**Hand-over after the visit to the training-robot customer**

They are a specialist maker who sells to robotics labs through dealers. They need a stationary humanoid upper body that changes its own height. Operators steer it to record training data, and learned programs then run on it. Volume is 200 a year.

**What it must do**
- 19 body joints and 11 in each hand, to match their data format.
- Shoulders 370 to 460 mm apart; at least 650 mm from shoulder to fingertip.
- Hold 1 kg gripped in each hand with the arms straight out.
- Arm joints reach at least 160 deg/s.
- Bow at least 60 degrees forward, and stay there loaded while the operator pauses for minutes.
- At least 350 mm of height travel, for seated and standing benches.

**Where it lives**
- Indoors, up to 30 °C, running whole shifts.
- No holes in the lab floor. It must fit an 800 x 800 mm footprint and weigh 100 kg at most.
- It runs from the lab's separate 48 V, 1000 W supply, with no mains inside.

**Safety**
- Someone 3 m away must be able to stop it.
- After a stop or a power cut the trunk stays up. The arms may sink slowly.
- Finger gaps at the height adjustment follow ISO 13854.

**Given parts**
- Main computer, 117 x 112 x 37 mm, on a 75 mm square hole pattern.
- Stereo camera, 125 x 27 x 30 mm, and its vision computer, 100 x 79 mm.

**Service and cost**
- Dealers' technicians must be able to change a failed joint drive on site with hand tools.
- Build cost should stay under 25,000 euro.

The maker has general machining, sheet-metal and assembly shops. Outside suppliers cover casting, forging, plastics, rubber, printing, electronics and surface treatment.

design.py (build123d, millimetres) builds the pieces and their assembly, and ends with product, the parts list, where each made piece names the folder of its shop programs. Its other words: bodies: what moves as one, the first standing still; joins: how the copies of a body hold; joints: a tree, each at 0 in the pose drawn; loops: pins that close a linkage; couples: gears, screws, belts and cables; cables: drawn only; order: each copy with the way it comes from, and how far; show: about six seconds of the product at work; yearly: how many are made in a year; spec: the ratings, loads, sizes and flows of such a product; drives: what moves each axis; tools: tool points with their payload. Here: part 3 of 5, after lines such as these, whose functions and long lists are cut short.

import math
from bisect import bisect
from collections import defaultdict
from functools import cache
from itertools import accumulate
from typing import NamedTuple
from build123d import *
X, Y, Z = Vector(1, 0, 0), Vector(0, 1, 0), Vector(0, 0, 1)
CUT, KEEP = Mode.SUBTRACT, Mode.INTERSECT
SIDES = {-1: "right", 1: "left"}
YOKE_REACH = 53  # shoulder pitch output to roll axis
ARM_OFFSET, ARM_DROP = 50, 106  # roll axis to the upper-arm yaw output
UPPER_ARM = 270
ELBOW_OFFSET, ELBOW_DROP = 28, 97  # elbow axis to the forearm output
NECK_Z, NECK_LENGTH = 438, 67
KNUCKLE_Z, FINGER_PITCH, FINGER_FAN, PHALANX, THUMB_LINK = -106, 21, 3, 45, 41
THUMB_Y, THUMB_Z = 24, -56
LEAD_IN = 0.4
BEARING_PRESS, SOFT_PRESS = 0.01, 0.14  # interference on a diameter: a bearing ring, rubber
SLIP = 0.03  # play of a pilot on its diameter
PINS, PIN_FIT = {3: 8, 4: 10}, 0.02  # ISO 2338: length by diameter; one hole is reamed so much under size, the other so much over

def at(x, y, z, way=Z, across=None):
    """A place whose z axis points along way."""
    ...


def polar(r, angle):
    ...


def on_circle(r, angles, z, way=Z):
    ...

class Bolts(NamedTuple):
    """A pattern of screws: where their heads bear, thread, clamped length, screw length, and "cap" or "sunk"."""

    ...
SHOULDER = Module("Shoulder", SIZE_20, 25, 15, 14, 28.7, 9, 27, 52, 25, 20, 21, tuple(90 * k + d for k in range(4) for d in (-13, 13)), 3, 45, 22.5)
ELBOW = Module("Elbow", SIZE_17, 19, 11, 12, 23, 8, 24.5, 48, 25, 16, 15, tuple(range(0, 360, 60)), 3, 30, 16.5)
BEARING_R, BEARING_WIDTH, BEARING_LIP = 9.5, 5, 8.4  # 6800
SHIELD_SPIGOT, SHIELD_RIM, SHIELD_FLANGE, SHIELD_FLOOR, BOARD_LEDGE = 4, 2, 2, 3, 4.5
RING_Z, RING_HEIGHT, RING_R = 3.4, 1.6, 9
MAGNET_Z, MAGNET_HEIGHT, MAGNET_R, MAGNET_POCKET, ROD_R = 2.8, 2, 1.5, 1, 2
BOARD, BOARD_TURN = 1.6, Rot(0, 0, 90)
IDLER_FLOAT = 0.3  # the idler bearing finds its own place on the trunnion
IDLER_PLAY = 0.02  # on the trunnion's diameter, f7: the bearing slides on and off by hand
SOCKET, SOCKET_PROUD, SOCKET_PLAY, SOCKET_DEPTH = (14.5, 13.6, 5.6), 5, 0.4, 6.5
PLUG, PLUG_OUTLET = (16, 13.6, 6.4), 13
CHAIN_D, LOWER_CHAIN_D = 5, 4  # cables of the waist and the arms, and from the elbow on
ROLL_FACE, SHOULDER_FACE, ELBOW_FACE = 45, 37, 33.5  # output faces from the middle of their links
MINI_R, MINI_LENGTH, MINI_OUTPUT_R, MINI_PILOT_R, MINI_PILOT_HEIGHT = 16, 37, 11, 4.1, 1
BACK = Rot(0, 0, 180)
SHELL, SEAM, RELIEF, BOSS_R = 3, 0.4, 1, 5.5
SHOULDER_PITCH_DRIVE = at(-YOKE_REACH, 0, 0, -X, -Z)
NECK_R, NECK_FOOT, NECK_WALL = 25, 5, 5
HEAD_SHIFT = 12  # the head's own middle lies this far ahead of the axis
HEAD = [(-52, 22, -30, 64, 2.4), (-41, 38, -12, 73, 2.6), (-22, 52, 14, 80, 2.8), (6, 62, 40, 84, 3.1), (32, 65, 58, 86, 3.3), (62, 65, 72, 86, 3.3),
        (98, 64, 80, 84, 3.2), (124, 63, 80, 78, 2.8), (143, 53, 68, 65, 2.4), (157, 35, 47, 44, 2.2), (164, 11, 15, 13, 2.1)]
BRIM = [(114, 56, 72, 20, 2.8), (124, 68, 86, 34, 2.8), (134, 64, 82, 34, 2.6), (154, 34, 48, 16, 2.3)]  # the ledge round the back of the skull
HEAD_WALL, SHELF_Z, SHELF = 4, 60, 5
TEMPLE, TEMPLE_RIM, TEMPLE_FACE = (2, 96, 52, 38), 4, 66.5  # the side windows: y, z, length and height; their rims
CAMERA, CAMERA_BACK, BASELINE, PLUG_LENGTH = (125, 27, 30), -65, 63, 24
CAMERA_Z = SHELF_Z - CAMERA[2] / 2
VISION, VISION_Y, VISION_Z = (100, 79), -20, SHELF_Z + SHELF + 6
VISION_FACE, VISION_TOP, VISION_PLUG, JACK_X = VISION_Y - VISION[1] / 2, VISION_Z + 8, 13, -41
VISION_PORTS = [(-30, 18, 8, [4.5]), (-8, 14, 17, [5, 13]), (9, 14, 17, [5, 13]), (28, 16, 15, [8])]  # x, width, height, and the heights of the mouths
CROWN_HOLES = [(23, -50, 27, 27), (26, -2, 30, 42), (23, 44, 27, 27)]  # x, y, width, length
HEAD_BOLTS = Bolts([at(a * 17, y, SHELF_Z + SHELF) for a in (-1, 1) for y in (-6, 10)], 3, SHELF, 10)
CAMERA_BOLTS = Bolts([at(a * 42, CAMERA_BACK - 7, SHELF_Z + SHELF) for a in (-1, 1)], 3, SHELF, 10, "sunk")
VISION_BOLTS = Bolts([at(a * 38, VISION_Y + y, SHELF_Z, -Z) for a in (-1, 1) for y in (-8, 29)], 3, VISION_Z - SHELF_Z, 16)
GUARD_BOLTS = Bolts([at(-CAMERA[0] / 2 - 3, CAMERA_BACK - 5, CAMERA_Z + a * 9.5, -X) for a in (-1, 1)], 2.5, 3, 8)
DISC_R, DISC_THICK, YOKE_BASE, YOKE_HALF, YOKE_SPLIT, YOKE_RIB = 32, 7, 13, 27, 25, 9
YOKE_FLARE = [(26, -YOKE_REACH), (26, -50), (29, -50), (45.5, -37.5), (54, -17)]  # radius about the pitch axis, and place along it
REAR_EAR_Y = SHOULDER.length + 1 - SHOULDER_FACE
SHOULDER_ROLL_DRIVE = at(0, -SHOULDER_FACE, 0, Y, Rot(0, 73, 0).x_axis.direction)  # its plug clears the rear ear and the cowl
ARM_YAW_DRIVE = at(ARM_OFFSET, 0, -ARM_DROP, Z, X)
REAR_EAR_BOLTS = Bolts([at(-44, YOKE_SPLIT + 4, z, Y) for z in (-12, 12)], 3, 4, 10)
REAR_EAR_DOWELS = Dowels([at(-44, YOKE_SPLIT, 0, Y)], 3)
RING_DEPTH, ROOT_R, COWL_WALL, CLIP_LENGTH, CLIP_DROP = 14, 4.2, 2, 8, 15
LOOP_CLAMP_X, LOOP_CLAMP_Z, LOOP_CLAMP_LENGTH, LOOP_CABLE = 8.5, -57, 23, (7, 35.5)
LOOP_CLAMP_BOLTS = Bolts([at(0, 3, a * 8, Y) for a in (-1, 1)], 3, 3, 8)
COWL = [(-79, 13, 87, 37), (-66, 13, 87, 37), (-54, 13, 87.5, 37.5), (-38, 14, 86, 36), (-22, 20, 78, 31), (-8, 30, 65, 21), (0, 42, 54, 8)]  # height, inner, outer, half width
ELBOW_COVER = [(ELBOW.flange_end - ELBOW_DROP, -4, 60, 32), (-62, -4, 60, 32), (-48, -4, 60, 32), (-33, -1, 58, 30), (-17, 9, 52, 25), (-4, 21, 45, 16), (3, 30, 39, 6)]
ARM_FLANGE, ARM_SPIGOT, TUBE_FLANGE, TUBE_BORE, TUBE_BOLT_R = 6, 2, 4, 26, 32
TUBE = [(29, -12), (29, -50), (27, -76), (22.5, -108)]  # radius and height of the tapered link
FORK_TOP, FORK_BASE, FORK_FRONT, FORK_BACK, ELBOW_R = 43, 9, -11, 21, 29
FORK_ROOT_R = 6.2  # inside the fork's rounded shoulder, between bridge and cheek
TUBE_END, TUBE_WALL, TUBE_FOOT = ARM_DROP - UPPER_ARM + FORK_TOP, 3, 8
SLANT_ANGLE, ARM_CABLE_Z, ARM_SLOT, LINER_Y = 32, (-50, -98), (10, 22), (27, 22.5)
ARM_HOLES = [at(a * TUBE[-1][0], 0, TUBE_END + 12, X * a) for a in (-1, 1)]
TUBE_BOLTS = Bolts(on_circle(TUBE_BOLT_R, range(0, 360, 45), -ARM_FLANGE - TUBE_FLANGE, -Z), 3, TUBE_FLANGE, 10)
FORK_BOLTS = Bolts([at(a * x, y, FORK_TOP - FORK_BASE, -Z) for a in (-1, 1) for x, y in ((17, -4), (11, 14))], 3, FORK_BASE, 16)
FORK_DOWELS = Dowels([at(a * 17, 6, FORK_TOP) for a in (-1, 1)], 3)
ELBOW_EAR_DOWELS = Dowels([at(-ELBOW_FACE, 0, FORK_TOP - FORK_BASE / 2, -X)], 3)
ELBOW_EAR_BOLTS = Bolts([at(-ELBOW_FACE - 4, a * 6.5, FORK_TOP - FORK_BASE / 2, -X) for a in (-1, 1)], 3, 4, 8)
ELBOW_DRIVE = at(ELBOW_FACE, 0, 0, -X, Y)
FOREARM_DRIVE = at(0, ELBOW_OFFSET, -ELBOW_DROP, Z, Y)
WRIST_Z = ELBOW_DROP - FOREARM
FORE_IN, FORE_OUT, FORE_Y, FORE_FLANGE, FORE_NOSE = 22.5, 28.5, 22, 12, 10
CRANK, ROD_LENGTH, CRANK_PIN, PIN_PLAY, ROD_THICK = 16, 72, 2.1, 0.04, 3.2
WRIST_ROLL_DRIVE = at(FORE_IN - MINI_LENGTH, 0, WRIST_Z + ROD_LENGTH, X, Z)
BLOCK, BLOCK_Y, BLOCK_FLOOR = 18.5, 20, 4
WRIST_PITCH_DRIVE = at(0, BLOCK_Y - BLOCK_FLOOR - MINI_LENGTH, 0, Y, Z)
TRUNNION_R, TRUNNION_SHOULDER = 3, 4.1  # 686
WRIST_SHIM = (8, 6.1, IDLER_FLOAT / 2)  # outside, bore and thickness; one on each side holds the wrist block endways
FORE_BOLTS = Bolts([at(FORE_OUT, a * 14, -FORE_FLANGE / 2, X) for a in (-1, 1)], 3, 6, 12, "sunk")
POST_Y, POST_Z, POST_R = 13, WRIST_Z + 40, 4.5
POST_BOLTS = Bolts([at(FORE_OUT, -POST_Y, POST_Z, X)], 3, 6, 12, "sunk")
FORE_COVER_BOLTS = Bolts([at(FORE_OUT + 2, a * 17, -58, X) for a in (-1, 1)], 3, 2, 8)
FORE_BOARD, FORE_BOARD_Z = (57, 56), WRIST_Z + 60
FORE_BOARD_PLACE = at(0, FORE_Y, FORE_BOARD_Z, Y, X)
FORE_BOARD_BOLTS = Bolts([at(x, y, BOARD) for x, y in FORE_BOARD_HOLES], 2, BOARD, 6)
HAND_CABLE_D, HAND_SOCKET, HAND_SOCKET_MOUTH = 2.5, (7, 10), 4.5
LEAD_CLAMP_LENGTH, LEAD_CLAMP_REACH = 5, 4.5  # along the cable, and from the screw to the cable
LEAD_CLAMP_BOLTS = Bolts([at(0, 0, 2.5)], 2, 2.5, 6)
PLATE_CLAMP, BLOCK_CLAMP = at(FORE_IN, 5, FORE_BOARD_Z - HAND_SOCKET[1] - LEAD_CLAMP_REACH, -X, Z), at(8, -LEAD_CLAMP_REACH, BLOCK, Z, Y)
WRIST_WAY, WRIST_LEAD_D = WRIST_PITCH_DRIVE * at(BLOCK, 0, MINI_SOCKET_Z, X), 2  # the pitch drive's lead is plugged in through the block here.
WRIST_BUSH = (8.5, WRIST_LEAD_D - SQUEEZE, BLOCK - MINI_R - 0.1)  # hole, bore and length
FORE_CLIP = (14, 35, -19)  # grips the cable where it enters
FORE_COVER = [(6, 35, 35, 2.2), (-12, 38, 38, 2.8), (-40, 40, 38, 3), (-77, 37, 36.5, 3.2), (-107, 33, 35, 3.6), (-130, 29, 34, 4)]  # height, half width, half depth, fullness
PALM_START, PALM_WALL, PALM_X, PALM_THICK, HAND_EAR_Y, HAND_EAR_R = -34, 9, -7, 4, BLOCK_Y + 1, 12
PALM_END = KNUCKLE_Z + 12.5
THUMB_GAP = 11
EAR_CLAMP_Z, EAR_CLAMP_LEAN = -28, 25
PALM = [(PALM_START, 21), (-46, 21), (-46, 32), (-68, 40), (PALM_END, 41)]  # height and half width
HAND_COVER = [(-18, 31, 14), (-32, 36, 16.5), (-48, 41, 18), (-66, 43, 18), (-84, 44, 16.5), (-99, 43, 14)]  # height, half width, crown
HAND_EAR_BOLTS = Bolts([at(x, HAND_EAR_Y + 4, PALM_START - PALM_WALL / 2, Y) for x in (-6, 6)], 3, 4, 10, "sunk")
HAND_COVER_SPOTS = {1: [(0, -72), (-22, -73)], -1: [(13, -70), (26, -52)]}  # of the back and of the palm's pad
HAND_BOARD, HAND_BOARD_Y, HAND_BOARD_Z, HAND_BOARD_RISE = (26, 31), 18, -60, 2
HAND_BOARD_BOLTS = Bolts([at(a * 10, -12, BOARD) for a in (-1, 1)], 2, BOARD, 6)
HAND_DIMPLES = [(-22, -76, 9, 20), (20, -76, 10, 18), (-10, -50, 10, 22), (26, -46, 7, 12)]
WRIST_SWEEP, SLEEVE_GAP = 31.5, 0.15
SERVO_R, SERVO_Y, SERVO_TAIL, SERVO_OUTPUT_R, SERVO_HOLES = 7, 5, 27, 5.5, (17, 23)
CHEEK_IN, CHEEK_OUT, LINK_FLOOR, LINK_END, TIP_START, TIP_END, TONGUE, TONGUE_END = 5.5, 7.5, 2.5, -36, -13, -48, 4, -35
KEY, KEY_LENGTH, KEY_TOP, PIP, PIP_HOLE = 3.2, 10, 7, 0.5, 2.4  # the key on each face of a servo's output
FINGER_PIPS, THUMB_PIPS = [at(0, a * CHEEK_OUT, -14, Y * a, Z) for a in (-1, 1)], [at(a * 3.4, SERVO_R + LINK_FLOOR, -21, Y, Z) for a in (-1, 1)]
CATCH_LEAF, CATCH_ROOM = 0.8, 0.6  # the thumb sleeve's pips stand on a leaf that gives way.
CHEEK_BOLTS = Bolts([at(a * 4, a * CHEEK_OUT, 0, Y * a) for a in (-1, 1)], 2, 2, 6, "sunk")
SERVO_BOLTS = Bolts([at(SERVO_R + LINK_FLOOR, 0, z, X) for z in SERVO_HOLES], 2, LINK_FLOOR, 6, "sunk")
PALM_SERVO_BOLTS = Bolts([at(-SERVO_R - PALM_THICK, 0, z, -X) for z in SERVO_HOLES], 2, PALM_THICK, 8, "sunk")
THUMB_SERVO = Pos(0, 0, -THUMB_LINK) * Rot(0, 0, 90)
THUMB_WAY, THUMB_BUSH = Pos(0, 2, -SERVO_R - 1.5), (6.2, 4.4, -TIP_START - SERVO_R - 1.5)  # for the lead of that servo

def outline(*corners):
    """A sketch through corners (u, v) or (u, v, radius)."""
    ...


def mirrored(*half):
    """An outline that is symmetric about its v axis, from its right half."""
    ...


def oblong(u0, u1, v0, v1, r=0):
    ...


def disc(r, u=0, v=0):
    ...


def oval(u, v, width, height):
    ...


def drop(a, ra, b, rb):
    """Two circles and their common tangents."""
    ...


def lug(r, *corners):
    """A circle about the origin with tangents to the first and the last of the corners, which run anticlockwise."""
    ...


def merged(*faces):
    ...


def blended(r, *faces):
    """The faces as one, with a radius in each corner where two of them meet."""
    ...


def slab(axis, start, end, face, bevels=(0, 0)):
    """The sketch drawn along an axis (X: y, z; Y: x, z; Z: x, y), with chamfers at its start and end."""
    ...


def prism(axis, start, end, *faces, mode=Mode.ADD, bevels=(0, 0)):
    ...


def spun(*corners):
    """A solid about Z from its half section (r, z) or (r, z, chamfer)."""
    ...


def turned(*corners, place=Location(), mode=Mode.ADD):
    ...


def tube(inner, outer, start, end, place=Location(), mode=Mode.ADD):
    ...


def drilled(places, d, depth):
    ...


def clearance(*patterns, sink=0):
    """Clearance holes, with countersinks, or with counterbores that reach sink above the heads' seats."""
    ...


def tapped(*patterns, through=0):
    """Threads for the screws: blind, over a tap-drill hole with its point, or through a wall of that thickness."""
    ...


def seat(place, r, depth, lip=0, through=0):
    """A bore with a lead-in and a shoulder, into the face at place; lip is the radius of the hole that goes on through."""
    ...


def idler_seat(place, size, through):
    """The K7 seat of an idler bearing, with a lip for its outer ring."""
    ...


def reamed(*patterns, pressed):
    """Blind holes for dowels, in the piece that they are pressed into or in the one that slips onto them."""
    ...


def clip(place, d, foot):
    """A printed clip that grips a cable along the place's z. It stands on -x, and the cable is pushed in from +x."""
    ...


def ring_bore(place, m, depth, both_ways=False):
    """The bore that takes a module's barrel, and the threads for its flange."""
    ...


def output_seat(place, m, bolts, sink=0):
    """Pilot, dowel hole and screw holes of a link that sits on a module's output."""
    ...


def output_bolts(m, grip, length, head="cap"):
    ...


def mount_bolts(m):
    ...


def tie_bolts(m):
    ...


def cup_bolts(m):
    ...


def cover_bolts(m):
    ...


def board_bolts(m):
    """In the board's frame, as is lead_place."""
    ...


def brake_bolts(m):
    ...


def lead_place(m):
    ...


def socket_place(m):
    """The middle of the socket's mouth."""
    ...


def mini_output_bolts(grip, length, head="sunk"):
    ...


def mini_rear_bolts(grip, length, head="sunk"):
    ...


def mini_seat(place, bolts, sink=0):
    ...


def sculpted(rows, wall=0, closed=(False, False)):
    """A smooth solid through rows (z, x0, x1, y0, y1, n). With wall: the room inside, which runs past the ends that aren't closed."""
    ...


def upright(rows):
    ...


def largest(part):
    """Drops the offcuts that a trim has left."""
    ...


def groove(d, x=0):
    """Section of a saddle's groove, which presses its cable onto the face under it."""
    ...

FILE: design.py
def make_head_shell():
    rows, camera_foot = upright(HEAD), SHELF_Z - CAMERA[2]
    brow = mirrored((52, SHELF_Z + SHELF), (52, 122, 20), (0, 138, 90))
    mouth = mirrored((36, -25, 22), (52, camera_foot - 6, 13))
    sweep, under_rims = NECK_LENGTH + 9, sculpted(rows, 1.5, (True, True))
    with BuildPart() as fittings:  # shelf, liners of the two openings, brow plate
        prism("Z", SHELF_Z, SHELF_Z + SHELF, oblong(-80, 80, -100, 52))
        prism("Y", -100, -58, mirrored((56, SHELF_Z), (56, 125, 23), (0, 142, 93)), mirrored((39, -29, 25), (56, camera_foot, 8)))
        prism("Y", -100, CAMERA_BACK + 4, oblong(-70, 70, camera_foot - 5, SHELF_Z))
        add(sculpted(rows, HEAD_WALL / 2, (True, True)), mode=KEEP)
    with BuildPart() as part:
        add(sculpted(rows))
        add(sculpted(upright(BRIM)))
        prism("X", -TEMPLE_FACE, TEMPLE_FACE, oval(*TEMPLE[:2], *(size + 2 * TEMPLE_RIM for size in TEMPLE[2:])), bevels=(1, 1))
        add(sculpted(rows, HEAD_WALL, (True, True)), mode=CUT)
        add(fittings.part)
        prism("Y", -100, -68, brow, mode=CUT)
        prism("Y", -69, -50, mirrored((51, SHELF_Z + SHELF), (51, 109, 6), (0, 117, 120)), *[oval(a * x, z, 13, 7) for a in (-1, 1) for x, z in ((15, 125), (34, 118))], disc(1.3, 0, 131), mode=CUT)
        prism("Y", -100, -50, mouth, mode=CUT)
        prism("Y", -100, CAMERA_BACK, oblong(-80, 80, camera_foot - 0.3, SHELF_Z), mode=CUT)
        prism("X", -80, 80, outline((-56, -70), (-46, -38, 30), (14, 6, 40), (50, 34, 30), (100, 40), (100, -70)), mode=CUT)  # open behind the jaw
        prism("X", -NECK_R - 4, NECK_R + 4, disc(sweep, HEAD_SHIFT) & oblong(-sweep, 2 * sweep, -sweep, 10), mode=CUT)  # room for the neck
        prism("X", -80, 80, disc(12, HEAD_SHIFT), mode=CUT)  # way to the pitch drive's screws
        for x, y, w, h in [(a * x, *rest) for a in (-1, 1) for x, *rest in CROWN_HOLES]:
            add(slab("Z", 138, 180, oval(x, y, w + 6, h + 6)) - under_rims, mode=CUT)
            prism("Z", 135, 180, oval(x, y, w, h), mode=CUT)
        for a in (-1, 1):
            prism("X", a * 45, a * 80, oval(*TEMPLE), mode=CUT)
        prism("Y", 40, 100, oval(0, 100, 76, 46), mode=CUT)
        prism("Y", -100, -56, *[oval(a * 22, -42, 12, 6) for a in (-1, 1)], mode=CUT)
        prism("Y", -100, -70, *[disc(2, a * 50, camera_foot - 5) for a in (-1, 1)], mode=CUT)
        for p in VISION_BOLTS.places:
            tube(0, 5, -VISION_BOLTS.grip, -1, place=p)
        prism("Z", SHELF_Z, SHELF_Z + SHELF, oval(0, 38, 30, 14), mode=CUT)
        prism("X", -80, -50, oval(-40, CAMERA_Z + 2, 18, 10), mode=CUT)  # this and the next let the camera's lead through with its plug
        prism("Z", SHELF_Z, SHELF_Z + SHELF, oval(14, -40, 18, 22), mode=CUT)
        clearance(HEAD_BOLTS, CAMERA_BOLTS, VISION_BOLTS)
        largest(part)
    return part.part


LENSES = [at(a * BASELINE / 2, CAMERA_BACK - CAMERA[1], CAMERA_Z, -Y) for a in (-1, 1)]


def make_camera():
    w, d, h = CAMERA
    with BuildPart() as part:
        prism("Z", SHELF_Z - h, SHELF_Z, mirrored((w / 2, CAMERA_BACK), (w / 2, CAMERA_BACK - d + 9, 6), (w / 2 - 7, CAMERA_BACK - d, 8)), bevels=(1.5, 1.5))
        for p in LENSES:
            turned((0, 0), (10.5, 0), (5, -4), (5, -6), (0, -6), place=p, mode=CUT)
        tapped(CAMERA_BOLTS, GUARD_BOLTS, through=7)
    return part.part


def make_lens():
    with BuildPart() as part:
        turned((0, -6), (5, -6), (5, -4.2), (3, -3.2), (0, -2.8))
    return part.part


def plug_outline(play=0):
    return oblong(CAMERA_BACK - 16.5 - play, CAMERA_BACK - 11.5 + play, CAMERA_Z - 2.5 - play, CAMERA_Z + 6.5 + play, 2)


def make_camera_plug():  # USB-C, angled
    with BuildPart() as part:
        prism("X", -CAMERA[0] / 2 - PLUG_LENGTH, -CAMERA[0] / 2, plug_outline())
    return part.part


def make_plug_guard():
    """Holds the camera's angled plug."""
    x = -CAMERA[0] / 2
    with BuildPart() as part:
        prism("X", x - 3, x, oblong(CAMERA_BACK - 19, CAMERA_BACK - 1, CAMERA_Z - 13, CAMERA_Z + 13, 2))
        prism("Y", CAMERA_BACK - 19, CAMERA_BACK - 9, oblong(x - 30, x - 1, CAMERA_Z - 11, CAMERA_Z + 11, 8))
        prism("Z", CAMERA_Z - 5, CAMERA_Z + 9, oblong(x - 29, x - 12, CAMERA_BACK - 12, CAMERA_BACK + 10, 4))
        prism("Z", CAMERA_Z + 8, CAMERA_Z + 22, oblong(x - 12, x - 5, CAMERA_BACK - 18, CAMERA_BACK - 10, 2))
        prism("X", x - PLUG_LENGTH - 0.3, x, plug_outline(0.3), mode=CUT)
        prism("Y", CAMERA_BACK - 14, CAMERA_BACK + 10, disc(2.6, x - 20, CAMERA_Z + 2), mode=CUT)
        prism("Y", CAMERA_BACK - 14, CAMERA_BACK + 10, oblong(x - 20, x, CAMERA_Z + 0.3, CAMERA_Z + 3.7), mode=CUT)  # lets the guard slide on over the lead
        clearance(GUARD_BOLTS, sink=30)
    return part.part


def make_vision_computer():
    w, d = VISION
    with BuildPart() as part:
        prism("Z", VISION_Z, VISION_Z + 8, oblong(-w / 2, w / 2, VISION_Y - d / 2, VISION_Y + d / 2, 6))
        prism("Z", VISION_Z + 8, VISION_Z + 32, oblong(-30, 30, VISION_Y - 8, VISION_Y + d / 2 - 4))
        prism("Z", VISION_Z + 18, VISION_Z + 32, *[oblong(x - 1.5, x + 1.5, VISION_Y - 8, VISION_Y + d / 2) for x in range(-25, 26, 5)], mode=CUT)
        tapped(VISION_BOLTS, through=7)
    return part.part


def make_vision_sockets():
    front, back, z = VISION_FACE, VISION_FACE + VISION[1], VISION_TOP
    with BuildPart() as part:
        prism("Z", z, z + 1, oblong(-42, 42, front, front + 18), oblong(JACK_X - 3, JACK_X + 3, front + 6, back))
        for x, width, height, mouths in VISION_PORTS:
            prism("Y", front, front + 18, oblong(x - width / 2, x + width / 2, z, z + height))
            prism("Y", front, front + 9, *[oval(x, z + m, width - 2, 5) for m in mouths], mode=CUT)
        prism("Y", back - 14, back, oblong(JACK_X - 4.5, JACK_X + 4.5, z, z + 11))  # the supply's jack
        prism("Y", back - 9, back, disc(2.8, JACK_X, z + 6), mode=CUT)
    return part.part


def make_vision_plug(width, height):
    with BuildPart() as part:
        prism("Z", 0, VISION_PLUG, oblong(-width / 2, width / 2, -height / 2, height / 2, 1.5), bevels=(0, 1))
        prism("Z", -8, 0, oval(0, 0, width - 2, 5), bevels=(0.3, 0))
    return part.part

# ================================================================ shoulder
SHOULDER_PITCH_BOLTS = output_bolts(SHOULDER, YOKE_BASE, 20)
SHOULDER_ROLL_BOLTS = output_bolts(SHOULDER, 3.5, 10)
ARM_YAW_BOLTS = output_bolts(SHOULDER, ARM_FLANGE + ARM_SPIGOT, 14)
ELBOW_BOLTS = output_bolts(ELBOW, DISC_THICK, 12, "sunk")
FOREARM_BOLTS = output_bolts(ELBOW, 8, 14)
ROLL_OUTPUT = at(0, -SHOULDER_FACE, 0, Y, X)


def cowl_bolts(m, drive):
    """Radial screws that hold a cowl on the ring round module m."""
    r, z = m.outer + 1, m.flange_end + RING_DEPTH - 4
    return Bolts([drive * at(*polar(r, a), z, Vector(*polar(1, a))) for a in (-112.5, 112.5)], 3, 2, 6, "sunk")


def clip_place(m):
    """Where the cable that leaves the plug of module m for the output is gripped."""
    return socket_place(m) * Pos(PLUG_OUTLET, 0, -CLIP_DROP)


def yoke_flare():
    """The bell about the pitch axis that the yoke and its rear ear share."""
    neck, step, start, middle, end = (Vector(x, r) for r, x in YOKE_FLARE)
    corners = [end, Vector(40, end.Y), Vector(40, 0), Vector(neck.X, 0), neck, step, start]
    edge = Wire([*(Edge.make_line(p, q) for p, q in zip(corners, corners[1:])), Edge.make_three_point_arc(start, middle, end)])
    return Solid.revolve(Face(edge), 360, Axis.X)


def make_shoulder_yoke():
    base, outside = YOKE_BASE - YOKE_REACH, -SHOULDER_FACE - DISC_THICK
    with BuildPart() as part:
        prism("Y", outside, YOKE_SPLIT, lug(DISC_R, (-YOKE_REACH, YOKE_HALF), (-YOKE_REACH, -YOKE_HALF)), bevels=(1.5, 0))
        prism("Y", -SHOULDER_FACE, YOKE_RIB - SHOULDER_FACE, disc(SHOULDER.outer + 1.5), oblong(-31, 40, -40, 40), mode=CUT)
        prism("Y", YOKE_RIB - SHOULDER_FACE, YOKE_SPLIT, oblong(base, 40, -40, 40), mode=CUT)
        add(yoke_flare(), mode=KEEP)
        output_seat(SHOULDER_PITCH_DRIVE, SHOULDER, SHOULDER_PITCH_BOLTS)
        output_seat(ROLL_OUTPUT, SHOULDER, SHOULDER_ROLL_BOLTS, sink=4)
        turned((0, 0), (15.5, 0), (14.5, -1), (14.5, -1.2), (0, -1.2), place=at(0, outside, 0, -Y), mode=CUT)
        drilled([ROLL_OUTPUT * p for p in on_circle(27, range(0, 360, 60), -DISC_THICK, -Z)], 2.8, DISC_THICK)
        tapped(REAR_EAR_BOLTS)
        reamed(REAR_EAR_DOWELS, pressed=True)
    return part.part


def make_shoulder_ear():
    with BuildPart() as part:
        prism("Y", YOKE_SPLIT, REAR_EAR_Y + DISC_THICK, lug(DISC_R - 1, (-50, YOKE_HALF), (-50, -YOKE_HALF)), bevels=(0, 1.5))
        prism("Y", YOKE_SPLIT, REAR_EAR_Y, oblong(-34, 40, -40, 40), mode=CUT)
        add(yoke_flare(), mode=KEEP)
        idler_seat(at(0, REAR_EAR_Y, 0, -Y), SHOULDER.idler, DISC_THICK)
        clearance(REAR_EAR_BOLTS, sink=15)
        reamed(REAR_EAR_DOWELS, pressed=False)
    return part.part


def leg(back, front, foot):
    """The web from one ring down to the next, which it meets with a radius."""
    top = foot + RING_DEPTH
    return outline((back, 0), (back, foot), (front, foot), (front, top), (front - ROOT_R, top, ROOT_R), (front - ROOT_R, 0))


def loop_clamp_place(s):
    return Pos(LOOP_CLAMP_X, s * (SHOULDER_FACE - SHOULDER.flange_end), LOOP_CLAMP_Z) * Rot(90 - 90 * s, 0, 0)


def make_shoulder_bracket():
    """Takes the housings of the roll and the yaw drive; either face fits the roll drive."""
    half, foot = SHOULDER_FACE - SHOULDER.flange_end, SHOULDER.flange_end - ARM_DROP
    inner = ARM_OFFSET - SHOULDER.barrel - 0.5
    with BuildPart() as part:
        prism("Y", -half, half, blended(ROOT_R, disc(SHOULDER.outer), leg(4, inner, foot)))
        prism("Z", foot, foot + RING_DEPTH, disc(SHOULDER.outer - 1, ARM_OFFSET))
        ring_bore(SHOULDER_ROLL_DRIVE, SHOULDER, 2 * half, both_ways=True)
        tapped(mount_bolts(SHOULDER).moved(at(0, SHOULDER_FACE, 0, -Y, Plane(SHOULDER_ROLL_DRIVE).x_dir)))
        ring_bore(ARM_YAW_DRIVE, SHOULDER, RING_DEPTH)
        tapped(cowl_bolts(SHOULDER, ARM_YAW_DRIVE), through=7)
        tapped(*[LOOP_CLAMP_BOLTS.moved(loop_clamp_place(s)) for s in SIDES])
    return part.part


def make_loop_clamp():
    (x, y), foot, half = LOOP_CABLE, LOOP_CLAMP_BOLTS.grip, LOOP_CLAMP_LENGTH / 2
    with BuildPart() as part:
        prism("Y", 0, foot, oblong(-4, 4, -half, half, 2))
        prism("Z", -4, 4, outline((-4, foot), (4, foot), (1.5, y + CLIP_LENGTH / 2), (-4, y + CLIP_LENGTH / 2, 2)))
        clip(at(x, y, 0, Y, X), CHAIN_D, x)
        clearance(LOOP_CLAMP_BOLTS)
    return part.part


def make_shoulder_cowl():
    rows = [(z, x0, x1, -w, w, 2) for z, x0, x1, w in COWL]
    ring = SHOULDER.flange_end - ARM_DROP + RING_DEPTH
    with BuildPart() as part:
        add(sculpted(rows))
        add(slab("Z", -52.5, -51, disc(50, ARM_OFFSET)) - sculpted(rows, 0.8), mode=CUT)  # the groove above the cuff
        add(sculpted(rows, COWL_WALL + 0.3, (False, True)), mode=CUT)
        tube(0, SHOULDER.outer - 0.8, ring - RING_DEPTH - 1, ring + 1, place=Pos(ARM_OFFSET, 0, 0), mode=CUT)
        prism("Y", -50, 50, disc(SHOULDER.outer + 2), mode=CUT)
        prism("Y", -10.5, 10.5, oblong(0, SHOULDER.outer + 0.5, -90, 0), mode=CUT)
        prism("X", ARM_OFFSET, 100, oval(0, (ARM_YAW_DRIVE * socket_place(SHOULDER)).position.Z, 26, 10), mode=CUT)
        clip(ARM_YAW_DRIVE * clip_place(SHOULDER), CHAIN_D, 4.5)
        prism("Y", -50, 50, disc(2, 46, -30), oval(62, -60, 7, 4), oval(36, -58, 4, 7), mode=CUT)
        clearance(cowl_bolts(SHOULDER, ARM_YAW_DRIVE), sink=2)
        largest(part)
    return part.part


# ================================================================ upper arm, from the yaw output
def make_arm_flange():
    spigot = TUBE_BORE - SLIP / 2
    with BuildPart() as part:
        turned((0, 0), (SHOULDER.outer, 0, 0.6), (SHOULDER.outer, -ARM_FLANGE, 0.3), (spigot, -ARM_FLANGE), (spigot, -ARM_FLANGE - ARM_SPIGOT, LEAD_IN), (0, -ARM_FLANGE - ARM_SPIGOT))
        output_seat(Location(), SHOULDER, ARM_YAW_BOLTS)
        tapped(TUBE_BOLTS, through=ARM_FLANGE)
    return part.part


def upper_arm_section():
    flange, foot = -ARM_FLANGE - TUBE_FLANGE, TUBE_END + TUBE_FOOT
    return [(TUBE_BORE, -ARM_FLANGE, LEAD_IN), (SHOULDER.outer - 1, -ARM_FLANGE, 0.3), (SHOULDER.outer - 1, flange, 0.6), (TUBE[0][0], flange), *TUBE[1:], (TUBE[-1][0], TUBE_END, 0.5),
            (13, TUBE_END), (13, foot), (TUBE[-1][0] - TUBE_WALL, foot), *[(r - TUBE_WALL, z) for r, z in TUBE[:0:-1]]]


def make_upper_arm():
    rise = 30
    with BuildPart() as part:
        turned(*upper_arm_section())
        prism("X", -30, 30, outline((FORK_FRONT, TUBE_END), (FORK_FRONT - rise * math.tan(math.radians(SLANT_ANGLE)), TUBE_END + rise), (-40, TUBE_END + rise), (-40, TUBE_END)), mode=CUT)  # room for the bent elbow
        clearance(TUBE_BOLTS)
        tapped(FORK_BOLTS.moved(Pos(0, 0, ARM_DROP - UPPER_ARM)), through=TUBE_FOOT)
        reamed(FORK_DOWELS.moved(Pos(0, 0, ARM_DROP - UPPER_ARM)), pressed=False)
        prism("Y", 14, 32, *[oval(0, z, *ARM_SLOT) for z in ARM_CABLE_Z], mode=CUT)
        drilled(ARM_HOLES, 3.2, TUBE_WALL + 1)
    return part.part


def make_slot_liner():
    """A slit grommet: it goes round the cable after the plug has passed the slot, and grips it."""
    with BuildPart() as part:
        prism("Y", -3, 3, oval(0, 0, *(size + SOFT_PRESS for size in ARM_SLOT)))
        prism("Y", -3, 3, disc(CHAIN_D / 2 - 0.05), oblong(-0.1, 0.1, -ARM_SLOT[1], 0), mode=CUT)
    return part.part


# ================================================================ elbow, from its axis
@cache
def make_left_elbow_fork():
    outside, under = ELBOW_FACE + DISC_THICK, FORK_TOP - FORK_BASE
    with BuildPart() as part:
        prism("X", ELBOW_FACE, outside, lug(ELBOW_R, (FORK_BACK, FORK_TOP), (FORK_FRONT, FORK_TOP)), bevels=(0, 1.5))
        prism("Z", under, FORK_TOP, oblong(-ELBOW_FACE, ELBOW_FACE, FORK_FRONT, FORK_BACK))
        fillet(part.edges().filter_by(Axis.Y).sort_by_distance((ELBOW_FACE, 0, under))[0], FORK_ROOT_R)
        prism("Y", -40, 40, outline((-40, FORK_TOP), (-40, -40), (outside, -40), (outside, 30, 10), (26, FORK_TOP, 8)), mode=KEEP)
        output_seat(ELBOW_DRIVE, ELBOW, ELBOW_BOLTS)
        clearance(FORK_BOLTS)
        tapped(ELBOW_EAR_BOLTS)
        reamed(FORK_DOWELS, ELBOW_EAR_DOWELS, pressed=True)
    return part.part


def make_right_elbow_fork():
    with BuildPart() as part:
        add(make_left_elbow_fork())
        mirror(about=Plane.YZ, mode=Mode.REPLACE)
    return part.part


def make_elbow_ear():
    with BuildPart() as part:
        prism("X", -ELBOW_FACE - DISC_THICK, -ELBOW_FACE, lug(ELBOW_R - 3, (-FORK_FRONT, FORK_TOP), (FORK_FRONT, FORK_TOP)), bevels=(1, 0))
        idler_seat(at(-ELBOW_FACE, 0, 0, X), ELBOW.idler, DISC_THICK)
        clearance(ELBOW_EAR_BOLTS, sink=3)
        reamed(ELBOW_EAR_DOWELS, pressed=False)
    return part.part


def make_elbow_link():
    """Takes the housings of the elbow and the forearm drive; either face fits the elbow drive."""
    half, foot = ELBOW_FACE - ELBOW.flange_end, ELBOW.flange_end - ELBOW_DROP
    inner = ELBOW_OFFSET - ELBOW.barrel - 0.5
    with BuildPart() as part:
        prism("X", -half, half, blended(ROOT_R, disc(ELBOW.outer), leg(-8, inner, foot)))
        prism("Z", foot, foot + RING_DEPTH, disc(ELBOW.outer - 1, 0, ELBOW_OFFSET))
        ring_bore(ELBOW_DRIVE, ELBOW, 2 * half, both_ways=True)
        tapped(mount_bolts(ELBOW).moved(BACK * ELBOW_DRIVE))
        ring_bore(FOREARM_DRIVE, ELBOW, RING_DEPTH)
        tapped(cowl_bolts(ELBOW, FOREARM_DRIVE), through=7)
        tapped(Bolts([at(a * 4.5, *polar(ELBOW.outer, angle), Vector(0, *polar(1, angle))) for a in (-1, 1) for angle in (171, 189)], 3, 0, 3))  # for accessories
    return part.part


def make_elbow_cover():
    rows = [(z, -w, w, y0, y1, 2) for z, y0, y1, w in ELBOW_COVER]
    ring = ELBOW.flange_end - ELBOW_DROP + RING_DEPTH
    with BuildPart() as part:
        add(sculpted(rows))
        add(sculpted(rows, COWL_WALL + 0.3, (False, True)), mode=CUT)
        tube(0, ELBOW.outer - 0.8, ring - RING_DEPTH - 1, ring + 1, place=Pos(0, ELBOW_OFFSET, 0), mode=CUT)
        prism("X", -50, 50, disc(ELBOW.outer + 1.5), mode=CUT)
        prism("X", -9.5, 9.5, oblong(-20, ELBOW.outer + 0.5, -80, 10), mode=CUT)
        prism("Y", 40, 70, oval(0, -37, 34, 20), mode=CUT)
        clip(FOREARM_DRIVE * clip_place(ELBOW), LOWER_CHAIN_D, 4.5)
        prism("X", -50, 50, oval(36, -45, 8, 16), outline((-10, -20), (-10, -55), (20, -55, 6), (27, -20)), mode=CUT)
        clearance(cowl_bolts(ELBOW, FOREARM_DRIVE), sink=2)
        largest(part)
    return part.part


# ================================================================ forearm and wrist
WRIST_ROLL_BOLTS = mini_rear_bolts(FORE_OUT - FORE_IN, 10)
CRANK_BOLTS = mini_output_bolts(WRIST_ROLL_DRIVE.position.X + BLOCK, 8)
WRIST_PITCH_BOLTS = mini_rear_bolts(BLOCK_FLOOR, 8)
HAND_OUTPUT_BOLTS = mini_output_bolts(4, 8)


def make_forearm_flange():
    with BuildPart() as part:
        prism("Z", -FORE_FLANGE, 0, oblong(-FORE_IN, FORE_IN, -FORE_Y, FORE_Y, 3))
        output_seat(Location(), ELBOW, FOREARM_BOLTS, sink=4)
        tapped(FORE_BOLTS, FORE_BOLTS.moved(BACK))
    return part.part


def forearm_plate():
    nose = WRIST_Z - FORE_NOSE
    prism("X", FORE_IN, FORE_OUT, mirrored((FORE_Y - 4, nose, 11), (FORE_Y, WRIST_Z + 26, 20), (FORE_Y, 0, 3)), bevels=(0, 0.8))
    prism("X", FORE_IN, FORE_OUT, oblong(-12, 12, -76, -18, 8), mode=CUT)
    prism("X", FORE_OUT - 0.8, FORE_OUT, oblong(-15, 15, WRIST_Z + 11, WRIST_Z + 32, 4), mode=CUT)
    idler_seat(at(FORE_IN, 0, WRIST_Z, -X), "686", FORE_OUT - FORE_IN)
    drilled([at(FORE_OUT, a * 12.5, WRIST_Z + z, X) for a in (-1, 1) for z in (-2, 5)], 2.8, FORE_OUT - FORE_IN)
    clearance(FORE_BOLTS)
    tapped(FORE_COVER_BOLTS, LEAD_CLAMP_BOLTS.moved(PLATE_CLAMP), through=FORE_OUT - FORE_IN)
    tapped(FORE_BOARD_BOLTS.moved(FORE_BOARD_PLACE), FORE_BOARD_BOLTS.moved(BACK * FORE_BOARD_PLACE))


def make_dorsal_plate():
    with BuildPart() as part:
        forearm_plate()
        clearance(WRIST_ROLL_BOLTS.moved(WRIST_ROLL_DRIVE), POST_BOLTS)
        drilled([WRIST_ROLL_DRIVE * Pos(0, 0, MINI_LENGTH + WRIST_ROLL_BOLTS.grip)], 9.5, WRIST_ROLL_BOLTS.grip)
    return part.part


def make_palmar_plate():
    with BuildPart() as part:
        forearm_plate()
        clearance(POST_BOLTS.moved(Pos(0, 2 * POST_Y, 0)))
    return part.part


def make_forearm_post():
    with BuildPart() as part:
        turned((0, -FORE_IN), (POST_R, -FORE_IN, 0.3), (POST_R, FORE_IN, 0.3), (0, FORE_IN))
        tapped(POST_BOLTS._replace(places=[at(0, 0, a * FORE_OUT, Z * a) for a in (-1, 1)]))
    return part.part


def make_lead_clamp():
    """A saddle for the hand's cable, which runs along its y."""
    foot, end = LEAD_CLAMP_BOLTS.grip, LEAD_CLAMP_REACH + 2.6
    with BuildPart() as part:
        prism("Y", -LEAD_CLAMP_LENGTH / 2, LEAD_CLAMP_LENGTH / 2, outline((-2.5, 0), (end, 0), (end, foot + 1.2, 1.5), (2.2, foot + 1.2, 0.8), (2.2, foot), (-2.5, foot)))
        prism("Y", -LEAD_CLAMP_LENGTH / 2, LEAD_CLAMP_LENGTH / 2, groove(HAND_CABLE_D, LEAD_CLAMP_REACH), mode=CUT)
        clearance(LEAD_CLAMP_BOLTS)
    return part.part


def make_slit_bush(hole, bore, length):
    """Lines a hole after the plug has passed it."""
    r = (hole + SOFT_PRESS) / 2
    with BuildPart() as part:
        turned((bore / 2, 0, 0.4), (r, 0), (r, -length, 0.3), (bore / 2, -length))
        prism("Z", -length, 0, oblong(-0.1, 0.1, 0, hole), mode=CUT)
    return part.part


def make_forearm_board():
    w, h = FORE_BOARD
    with BuildPart() as part:
        prism("Z", 0, BOARD, oblong(-w / 2, w / 2, -h / 2, h / 2))
        drilled(FORE_BOARD_BOLTS.places, 2.2, BOARD)
    return part.part


def make_forearm_cover():
    rows = [(z, -d, d, -w, w, n) for z, w, d, n in FORE_COVER]
    inner = sculpted(rows, 1)
    with BuildPart() as part:
        add(sculpted(rows))
        prism("Z", -150, 20, oblong(SEAM / 2, 60, -60, 60), mode=KEEP)
        add(slab("X", 20, 60, mirrored((15, -49, 5), (15, -8, 14))) - inner, mode=CUT)
        add(slab("Y", -60, 60, disc(10, 0, -44)) - inner, mode=CUT)
        add(sculpted(rows, 2.6), mode=CUT)
        for p in FORE_COVER_BOLTS.places:
            add((p * spun((0, -2), (5, -2), (5, 20), (0, 20))) & sculpted(rows, 1.6))
        prism("X", 20, 60, oval(0, -98, 36, 21), *[oval(a * 23, -114, 4, 9) for a in (-1, 1)], mode=CUT)
        prism("Y", -60, 60, oblong(-FORE_OUT - 1.5, FORE_OUT + 1.5, -170, -80, 14), oval(14, -27, 12, 28), oval(16, -60, 8, 18), oval(0, -44, 14, 14), oval(0, -4, 26, 9), mode=CUT)
        prism("Z", -150, 0.5, oblong(-FORE_OUT, FORE_OUT, -FORE_Y - 0.5, FORE_Y + 0.5), mode=CUT)
        x, y, z = FORE_CLIP
        for a in (-1, 1):
            clip(at(x, a * y, z, Y, -Z), LOWER_CHAIN_D, 8)
        clearance(FORE_COVER_BOLTS, sink=15)
        largest(part)
    return part.part


def crank_pin(place):
    turned((0, -1), (CRANK_PIN - PIN_PLAY, -1), (CRANK_PIN - PIN_PLAY, FORE_IN - BLOCK - 0.4, 0.3), (0, FORE_IN - BLOCK - 0.4), place=place)


def make_wrist_crank():
    face = WRIST_ROLL_DRIVE.position
    with BuildPart() as part:
        prism("X", -BLOCK, face.X, drop((0, face.Z), 12.5, (CRANK, face.Z), 4.5))
        crank_pin(at(-BLOCK, CRANK, face.Z, -X))
        mini_seat(WRIST_ROLL_DRIVE, CRANK_BOLTS)
    return part.part


def make_wrist_rod():
    with BuildPart() as part:
        prism("Z", 0, ROD_THICK, merged(disc(4.6), disc(4.6, ROD_LENGTH), oblong(0, ROD_LENGTH, -3, 3)))
        drilled([Pos(x, 0, ROD_THICK) for x in (0, ROD_LENGTH)], 2 * CRANK_PIN, ROD_THICK)
    return part.part


def trunnion(place, shoulder):
    r, end = TRUNNION_R - IDLER_PLAY / 2, shoulder + BEARING_WIDTH
    turned((0, -1), (TRUNNION_SHOULDER, -1), (TRUNNION_SHOULDER, shoulder - IDLER_FLOAT / 2), (r, shoulder - IDLER_FLOAT / 2), (r, end, 0.3), (0, end), place=place)


def make_wrist_shim():
    outside, bore, thick = WRIST_SHIM
    with BuildPart() as part:
        tube(bore / 2, outside / 2, 0, thick)
    return part.part


def make_wrist_block():
    """The cross of the wrist: it swings between the forearm plates and holds the pitch drive."""
    with BuildPart() as part:
        prism("Y", -BLOCK_Y, BLOCK_Y, oblong(-BLOCK, BLOCK, -BLOCK, BLOCK, 9))
        for a in (-1, 1):
            trunnion(at(a * BLOCK, 0, 0, X * a), FORE_IN - BLOCK)
        trunnion(at(0, BLOCK_Y, 0, Y), HAND_EAR_Y - BLOCK_Y)
        crank_pin(at(-BLOCK, CRANK, 0, -X))
        seat(at(0, -BLOCK_Y, 0, -Y), MINI_R, 2 * BLOCK_Y - BLOCK_FLOOR)
        clearance(WRIST_PITCH_BOLTS.moved(WRIST_PITCH_DRIVE))
        drilled([WRIST_WAY], WRIST_BUSH[0], 4)
        tapped(*[LEAD_CLAMP_BOLTS.moved(p) for p in (BLOCK_CLAMP, BACK * BLOCK_CLAMP)], through=6)
    return part.part


# ================================================================ hand, from the wrist centre
def knuckle_place(s, k):
    return Pos(0, s * (k - 1.5) * FINGER_PITCH, KNUCKLE_Z) * Rot(s * (k - 1.5) * FINGER_FAN, 0, 0)


def thumb_place(s):
    return Pos(0, -s * THUMB_Y, THUMB_Z) * Rot(-s * 90, 0, 0)


def hand_cover_bolts(s, way):
    face = PALM_X + 3 if way > 0 else PALM_X - PALM_THICK - 3
    return Bolts([at(face, s * y, z, X * way) for y, z in HAND_COVER_SPOTS[way]], 2.5, 3, 6)


def hand_board_place(s):
    return at(PALM_X + HAND_BOARD_RISE, s * HAND_BOARD_Y, HAND_BOARD_Z, X, Y)


def ear_clamp_place(s):
    """On the little finger's side; it leans the cable toward the back of the hand."""
    x, z = polar(1, EAR_CLAMP_LEAN)
    return at(0, s * (HAND_EAR_Y + 4), EAR_CLAMP_Z, Y * s, Vector(x, 0, z))


def hand_ear_outline():
    return lug(HAND_EAR_R, (-11, PALM_START - PALM_WALL), (11, PALM_START - PALM_WALL))


def make_hand_output_ear():
    with BuildPart() as part:
        prism("Y", -HAND_EAR_Y - 4, -HAND_EAR_Y, hand_ear_outline(), bevels=(0.6, 0))
        mini_seat(WRIST_PITCH_DRIVE, HAND_OUTPUT_BOLTS)
        clearance(HAND_EAR_BOLTS.moved(BACK))
        tapped(LEAD_CLAMP_BOLTS.moved(ear_clamp_place(-1)), through=4)
    return part.part


def make_hand_idler_ear():
    with BuildPart() as part:
        prism("Y", HAND_EAR_Y, HAND_EAR_Y + 4, hand_ear_outline())
        prism("Y", HAND_EAR_Y, HAND_EAR_Y + 6, disc(10), bevels=(0, 0.6))
        idler_seat(at(0, HAND_EAR_Y, 0, -Y), "686", 6)
        clearance(HAND_EAR_BOLTS)
        tapped(LEAD_CLAMP_BOLTS.moved(ear_clamp_place(1)), through=4)
    return part.part


@cache
def make_left_palm():
    under, board_screws = PALM_X - PALM_THICK, HAND_BOARD_BOLTS.moved(hand_board_place(1))
    with BuildPart() as part:
        prism("X", under, PALM_X, mirrored(*[(w, z) for z, w in PALM]))
        prism("X", under, PALM_X, oblong(-60, 13.5 - THUMB_Y, THUMB_Z - THUMB_GAP, THUMB_Z + THUMB_GAP + 1.5, 3), mode=CUT)
        prism("X", under, 11, oblong(-HAND_EAR_Y, HAND_EAR_Y, PALM_START - PALM_WALL, PALM_START))
        for p in board_screws.places:
            tube(0, 2.5, -BOARD - HAND_BOARD_RISE, -BOARD, place=p)
        tapped(board_screws, through=HAND_BOARD_RISE + PALM_THICK)
        tapped(HAND_EAR_BOLTS, HAND_EAR_BOLTS.moved(BACK))
        clearance(*[PALM_SERVO_BOLTS.moved(p) for p in [thumb_place(1), *(knuckle_place(1, k) for k in range(4))]])
        tapped(hand_cover_bolts(1, 1), hand_cover_bolts(1, -1), through=PALM_THICK)
    return part.part


def make_hand_board():
    w, h = HAND_BOARD
    with BuildPart() as part:
        prism("Z", 0, BOARD, oblong(-w / 2, w / 2, -h / 2, h / 2))
        drilled(HAND_BOARD_BOLTS.places, 2.2, BOARD)
    return part.part


def hand_cover(way):
    """The back of the left hand (way 1) or its palm (way -1)."""
    face, bolts = PALM_X if way > 0 else PALM_X - PALM_THICK, hand_cover_bolts(1, way)
    rows = [(z, *((-crown - 10, crown) if way > 0 else (-crown - 5, crown - 12)), -w, w, 3.6 if way > 0 else 3) for z, w, crown in HAND_COVER]
    with BuildPart() as part:
        add(sculpted(rows))
        prism("X", face, way * 40, oblong(-60, 60, PALM_END - 4 * (way > 0), -19 if way > 0 else PALM_START), mode=KEEP)
        for dimple in HAND_DIMPLES * (way > 0):
            add(slab("X", 0, 30, oval(*dimple)) - sculpted(rows, 0.8), mode=CUT)
        add(sculpted(rows, 2.2), mode=CUT)
        for p in bolts.places:
            add((p * spun((0, -3), (4, -3), (4, 30), (0, 30))) & sculpted(rows, 1.5))
        prism("X", -40, 14, oblong(-60, 13 - THUMB_Y, THUMB_Z - THUMB_GAP - 1, THUMB_Z + THUMB_GAP + 2, 3), mode=CUT)  # room for the thumb
        prism("Y", -HAND_EAR_Y - 7, HAND_EAR_Y + 7, disc(WRIST_SWEEP), mode=CUT)  # room for the forearm
        prism("X", -12.5, 12.5, oblong(-HAND_EAR_Y - 4.5, HAND_EAR_Y + 4.5, PALM_START - PALM_WALL - 0.5, 0), mode=CUT)
        prism("X", PALM_X, SERVO_R + 2, oblong(-37.5, 37.5, KNUCKLE_Z, KNUCKLE_Z + SERVO_TAIL + 0.5), mode=CUT)
        clearance(bolts, sink=30)
        largest(part)
    return part.part


@cache
def make_left_hand_back():
    return hand_cover(1)


@cache
def make_left_palm_pad():
    return hand_cover(-1)


def other_hand(left):
    with BuildPart() as part:
        add(left)
        mirror(about=Plane.XZ, mode=Mode.REPLACE)
    return part.part


def make_right_palm():
    return other_hand(make_left_palm())


def make_right_hand_back():
    return other_hand(make_left_hand_back())


def make_right_palm_pad():
    return other_hand(make_left_palm_pad())


def make_servo_case():
    with BuildPart() as part:
        prism("Y", -SERVO_Y, SERVO_Y, mirrored((SERVO_R, -SERVO_R, SERVO_R), (SERVO_R, SERVO_TAIL, 1)))
        prism("Y", -SERVO_Y, SERVO_Y, disc(SERVO_OUTPUT_R + 0.05), mode=CUT)
        tapped(SERVO_BOLTS, through=2 * SERVO_R)
        prism("Z", SERVO_TAIL - 2.5, SERVO_TAIL, oblong(0.5, 3.5, -2.6, 2.6), mode=CUT)  # sockets for the lead that comes and the one that goes on
        prism("X", SERVO_R - 2.5, SERVO_R, oblong(-2.6, 2.6, 9, 12), mode=CUT)
    return part.part


def make_servo_output():
    half = CHEEK_IN - SLIP
    with BuildPart() as part:
        prism("Y", -half, half, disc(SERVO_OUTPUT_R), bevels=(0.3, 0.3))
        prism("Y", -KEY_TOP, KEY_TOP, oval(0, 0, KEY - SLIP, KEY_LENGTH - SLIP))
        tapped(CHEEK_BOLTS, through=5.5)
    return part.part


def finger_fork(end, back=SERVO_R):
    """The two cheeks that take a servo's output. Its keys slide into their slots and carry the torque; the screws only keep them there."""
    r, mouth = KEY / 2, SERVO_R - 1
    prism("Y", -CHEEK_OUT, CHEEK_OUT, outline((-SERVO_R, end), (back, end), (back, SERVO_R, SERVO_R), (-SERVO_R, SERVO_R, SERVO_R)))
    prism("X", -12, 12, oblong(-CHEEK_IN, CHEEK_IN, -SERVO_R - 1.5, 12), mode=CUT)
    prism("Y", -CHEEK_OUT, CHEEK_OUT, mirrored((r, -KEY_LENGTH / 2, r), (r, mouth), (r + 1, mouth + 2)), mode=CUT)
    clearance(CHEEK_BOLTS)


def pips(places):
    """Low studs inside a sleeve, which catch in its link's holes: a ramp leads them in, and their backs are square."""
    r, root = PIP_HOLE / 2 - 0.1, SLEEVE_GAP + 0.05
    ramp = slab("Y", -r, r, outline((-r, root), (-r, -PIP), (-r / 2, -PIP), (r, SLEEVE_GAP), (r, root)))
    add([p * (spun((0, -PIP), (r, -PIP), (r, root), (0, root)) & ramp) for p in places])


def make_finger_link():
    with BuildPart() as part:
        finger_fork(LINK_END, SERVO_R + LINK_FLOOR)
        prism("X", -SERVO_R, SERVO_R, oblong(-CHEEK_IN, CHEEK_IN, LINK_END, 0), mode=CUT)
        clearance(SERVO_BOLTS.moved(Pos(0, 0, -PHALANX)))
        drilled(FINGER_PIPS, PIP_HOLE, CHEEK_OUT - CHEEK_IN)
    return part.part


def make_tip_link():
    with BuildPart() as part:
        finger_fork(TIP_START)
        prism("Y", -TONGUE - 1, TONGUE + 1, oblong(-TONGUE / 2, TONGUE / 2, TONGUE_END, TIP_START))
    return part.part


def make_thumb_link():
    with BuildPart() as part:
        finger_fork(TIP_START)
        prism("Y", SERVO_R, SERVO_R + LINK_FLOOR, oblong(-SERVO_R, SERVO_R, 13 - THUMB_LINK, -SERVO_R - 1.5))
        drilled([THUMB_WAY], THUMB_BUSH[0], THUMB_BUSH[2])
        clearance(SERVO_BOLTS.moved(THUMB_SERVO))
        drilled(THUMB_PIPS, PIP_HOLE, LINK_FLOOR)
    return part.part

def make_thumb_sleeve():
    back, half = SERVO_R + LINK_FLOOR, SERVO_R + SLEEVE_GAP
    leaf = back + SLEEVE_GAP + CATCH_LEAF
    with BuildPart() as part:
        prism("Z", 10.5 - THUMB_LINK, -13, oblong(-11, 11, -11, back + 3, 6), bevels=(1, 1))
        # Two ribs run under the link's plate; the servo's keys pass below them.
        prism("Z", -THUMB_LINK, 0, oblong(-half, half, -half, KEY_LENGTH / 2 + 0.3), oblong(-CHEEK_IN - SLEEVE_GAP, CHEEK_IN + SLEEVE_GAP, 0, back), oblong(-half, half, SERVO_R - SLEEVE_GAP, back + SLEEVE_GAP), mode=CUT)
        prism("Z", -THUMB_LINK, 0, oblong(-half, half, leaf, leaf + CATCH_ROOM), mode=CUT)
        pips(THUMB_PIPS)
    return part.part


def make_finger_sleeve():
    back = SERVO_R + LINK_FLOOR
    with BuildPart() as part:
        prism("Z", LINK_END + 1.5, -10.5, oblong(-SERVO_R - 2.5, back + 1.8, -CHEEK_OUT - 1.6, CHEEK_OUT + 1.6, 3), bevels=(0.5, 0.5))
        prism("Z", LINK_END, -10, oblong(-SERVO_R - SLEEVE_GAP, back + SLEEVE_GAP, -CHEEK_OUT - SLEEVE_GAP, CHEEK_OUT + SLEEVE_GAP), mode=CUT)
        pips(FINGER_PIPS)
    return part.part


FINGERTIP = [(TIP_START, 9, 9, 2.8), (-24, 8.5, 8.8, 2.6), (-36, 7.5, 8.2, 2.3), (-43, 5.8, 6.8, 2.1), (-47, 3, 3.8, 2), (TIP_END, 1, 1.4, 2)]  # height, half depth, half width, fullness


def fingertip_skin():
    return sculpted([(z, -d, d, -w, w, n) for z, d, w, n in FINGERTIP])


def make_fingertip():
    with BuildPart() as part:
        add(fingertip_skin())
        prism("Z", TONGUE_END - 0.5, TIP_START, oblong(-TONGUE / 2, TONGUE / 2, -TONGUE - 1, TONGUE + 1), mode=CUT)
    return part.part


# ================================================================ where each copy stands, what joins it, and in which order it goes in
PLACES, BODIES, FRAMES, SCREWS = defaultdict(list), defaultdict(list), {}, {}
JOINS, JOINTS, COUPLES, LOOPS, DRIVES, TOOLS, ORDER, PORTS_OF, POSE = [], [], [], [], [], [], [], {}, {}


def point(frame, *local):
    return [round(v, 3) for v in (frame * Pos(*local)).position]


def direction(frame, way):
    return [round(v, 6) for v in (frame * Pos(way)).position - frame.position]


def copy_of(piece, body, place):
    PLACES[piece].append(place)
    BODIES[body].append(name := f"{piece}-{len(PLACES[piece])}")
    return name


def put(copies, frame=None, way=Z, travel=20):
    step = {"put": [copies] if isinstance(copies, str) else copies}
    return step | {"from": direction(frame, way), "travel": travel} if frame else step


def fit(piece, body, frame, way=None, travel=20):
    """A piece that is drawn in its link's frame, and the step that puts it in."""
    return put(copy_of(piece, body, frame), frame if way else None, way, travel)


def screws(body, frame, *patterns):
    """The steps that drive these screws, one for each direction."""
    steps = {}
    for b in patterns:
        piece = f"{'Countersunk screw' if b.head == 'sunk' else 'Cap screw'} M{b.d}x{b.length}"
        SCREWS[piece] = f"{'ISO10642' if b.head == 'sunk' else 'ISO4762'} M{b.d}x{b.length}"
        for p in b.places:
            step = steps.setdefault((piece, *(round(v, 3) for v in direction(frame * p, Z))), put([], frame * p, Z, b.length + 1))
            step["put"].append(copy_of(piece, body, frame * p))
    return list(steps.values())


def dowels(body, frame, holder, *patterns):
    """The steps that press these pins into the copy holder."""
    steps = []
    for pins in patterns:
        length = PINS[pins.d]
        steps.append(put([copy_of(f"Dowel {pins.d}x{length}", body, frame * p * Pos(0, 0, -length / 2)) for p in pins.places], frame * pins.places[0], Z, length))
        JOINS.extend([pin, holder, "press"] for pin in steps[-1]["put"])
    return steps


def group(name, *steps):
    """Builds the steps aside, and gives the name by which they are put in as one."""
    ORDER.append({"group": name, "steps": flat(steps)})
    return "@" + name


def flat(steps):
    return [s for step in steps for s in (step if isinstance(step, list) else [step])]


def first(step):
    return step["put"][0]


def hinge(name, parent, child, frame, axis, angle=0, limits=None):
    JOINTS.append({"name": name, "type": "hinge", "on": parent, "moves": child, "at": point(frame, 0, 0, 0), "axis": direction(frame, axis)})
    if limits:
        JOINTS[-1]["range"] = [limit - angle for limit in limits]
    POSE[name], FRAMES[child] = angle, frame * Location((0, 0, 0), tuple(axis), angle)
    return FRAMES[child]


def bearing(size, inner_body, outer_body, place):
    return [copy_of(f"Bearing {size} inner ring", inner_body, place), copy_of(f"Bearing {size} outer ring", outer_body, place)]


def with_idler(name, piece, body, frame, size, place, shaft_body, more=()):
    """An ear with its bearing pressed in, and more steps; place is the bearing's, looking into the ear."""
    ear, rings = fit(piece, body, frame), bearing(size, shaft_body, body, place)
    JOINS.append([rings[1], first(ear), "press"])  # the inner ring slides onto its trunnion without a bond; the balls hold it in the outer one
    return group(name, ear, put(rings, place, -Z, 8), *more), first(ear)


def module(joint, m, body, here, output_body, there, rating, dark=False):
    """Builds one joint module aside. here is its frame on the link of its housing, there on the link of its output."""
    rotor_body, up = f"{joint} rotor", lambda z: here * Pos(0, 0, z)
    fixed, turning, output = (lambda piece, b=b, f=f: copy_of(f"{m.name} {piece}", b, f) for b, f in ((body, here), (rotor_body, here), (output_body, there)))
    hinge(rotor_body, body, rotor_body, here, Z)
    housing, stator, shield, cover, spline, case = map(fixed, ("housing", "stator", "end shield", "rear cover", "circular spline", "gear case"))
    shaft, rotor, wave = map(turning, ("rotor shaft", "rotor", "wave generator"))
    ring, flexspline, rod = map(output, ("output ring", "flexspline", "encoder rod"))
    output_bearing = [ring, *map(fixed, ("dark bearing ring" if dark else "bearing ring", "lip seal"))]
    front, rear = (bearing("6800", rotor_body, body, up(z)) for z in (m.front_bearing, m.barrel_end - SHIELD_SPIGOT))
    magnets = copy_of("Rotor encoder magnet", rotor_body, up(m.barrel_end + RING_Z)), copy_of("Output encoder magnet", output_body, up(m.barrel_end + MAGNET_Z))
    brake = [fixed("brake"), turning("brake disc"), turning("brake hub")] if m.brake else []
    bush = copy_of(f"{m.name} lead bush", body, up(m.board_z) * BOARD_TURN * Pos(*lead_place(m)))
    board, socket = copy_of("Small driver board" if m is ELBOW else "Driver board", body, up(m.board_z) * BOARD_TURN), copy_of("Module socket", body, here * socket_place(m))
    JOINS.extend([[stator, housing, "glue"], [rotor, shaft, "glue"], [wave, shaft, "glue"], [front[0], shaft, "press"], [rear[0], shaft, "press"], [front[1], housing, "press"],
                  [rear[1], shield, "glue"],  # the wave spring sets the preload while the retaining compound cures
                  [magnets[0], shaft, "glue"], [magnets[1], rod, "glue"], [rod, ring, "glue"], [bush, shield, "press"], [socket, board, "solder"], *([hub, shaft, "glue"] for hub in brake[2:])])
    built = group(
        f"{joint} drive", put(housing), put(front, here, Z, 45), put(stator, here, Z, 40),
        put(group(f"{joint} rotor", put(shaft), put(rotor, here, Z, 45)), here, Z, 55),
        [put(brake, here, Z, 30)] if brake else [], put(rear, here, Z, 15),
        put(copy_of("Wave spring", body, up(m.barrel_end + 1)), here, Z, 10), put(shield, here, Z, 15), put(bush, here, Z, 14),
        screws(body, here, brake_bolts(m)) if brake else [], put(magnets[0], here, Z, 8),
        put(wave, here, -Z, 10), put(spline, here, -Z, 10), put(case, here, -Z, 10),
        put(group(f"{joint} output", put(output_bearing), put(flexspline, here, Z, 5), screws(output_body, there, cup_bolts(m))), here, -Z, 20),
        screws(body, here, tie_bolts(m)), put(rod, here, Z, m.length), put(magnets[1], here, Z, 8),
        put(group(f"{joint} board", put(board), put(socket, here, Z, 5)), here, Z, 10), screws(body, here * BOARD_TURN, board_bolts(m)),
        put(cover, here, Z, 15), screws(body, here, cover_bolts(m)))
    driven = next(j for j in JOINTS if j["name"] == joint)
    sense = round(Vector(*driven["axis"]).dot(Vector(*direction(here, Z)))) * (1 if driven["on"] == body else -1)
    COUPLES.append({"follows": rotor_body, "drive": joint, "ratio": -m.gear.ratio * sense, "between": [wave, flexspline], "unit": True})
    DRIVES.append({"joint": joint, "by": [stator, rotor], **dict(zip(("rated", "peak", "speed"), rating)), "brake": m.brake})
    PORTS_OF[joint] = m, body, here, socket
    return [put(built, here, -Z, m.length), *screws(body, here, mount_bolts(m))]


def plugged(*joints):
    """The steps that push the cables' plugs into these modules."""
    steps = []
    for m, body, here, socket in map(PORTS_OF.get, joints):
        steps.append(fit("Module plug", body, here * socket_place(m), X, SOCKET_DEPTH + 1))
        JOINS.append([first(steps[-1]), socket, "press"])
    return steps


def servo(joint, kind, body, here, output_body, there, rating):
    pair = [copy_of(f"{kind} case", body, here), copy_of(f"{kind} output", output_body, there)]
    DRIVES.append({"joint": joint, "by": pair, **dict(zip(("rated", "peak", "speed"), rating))})
    return pair


MINI_RATING, FINGER_RATING = (2.5, 6, 182), (0.5, 1.2, 200)
# Load diagram of the waist pitch axis, N m at a bow of     0   22   45   60   78 degrees
#   level arms, 1 kg in each hand                          36   56   74   82   88
#   level arms, empty hands                                24   41   57   65   70
#   arms 60 degrees down, 1 kg in each hand                18   38   56   65   71
# The controller keeps the mean torque under 75: loaded, level arms pass 45 degrees for 10 s in a minute at most, and a longer halt there is held by the brake (132 N m).
# With the arms out it bows at 100 degrees a second at most: the 22 N m that are left at worst stop 5.7 kg m2 from that speed within the 0.5 s of the stop ramp.
WAIST_TORQUES = 75, 110  # the gear's permitted mean torque, and the driver's limit under its repeated peak
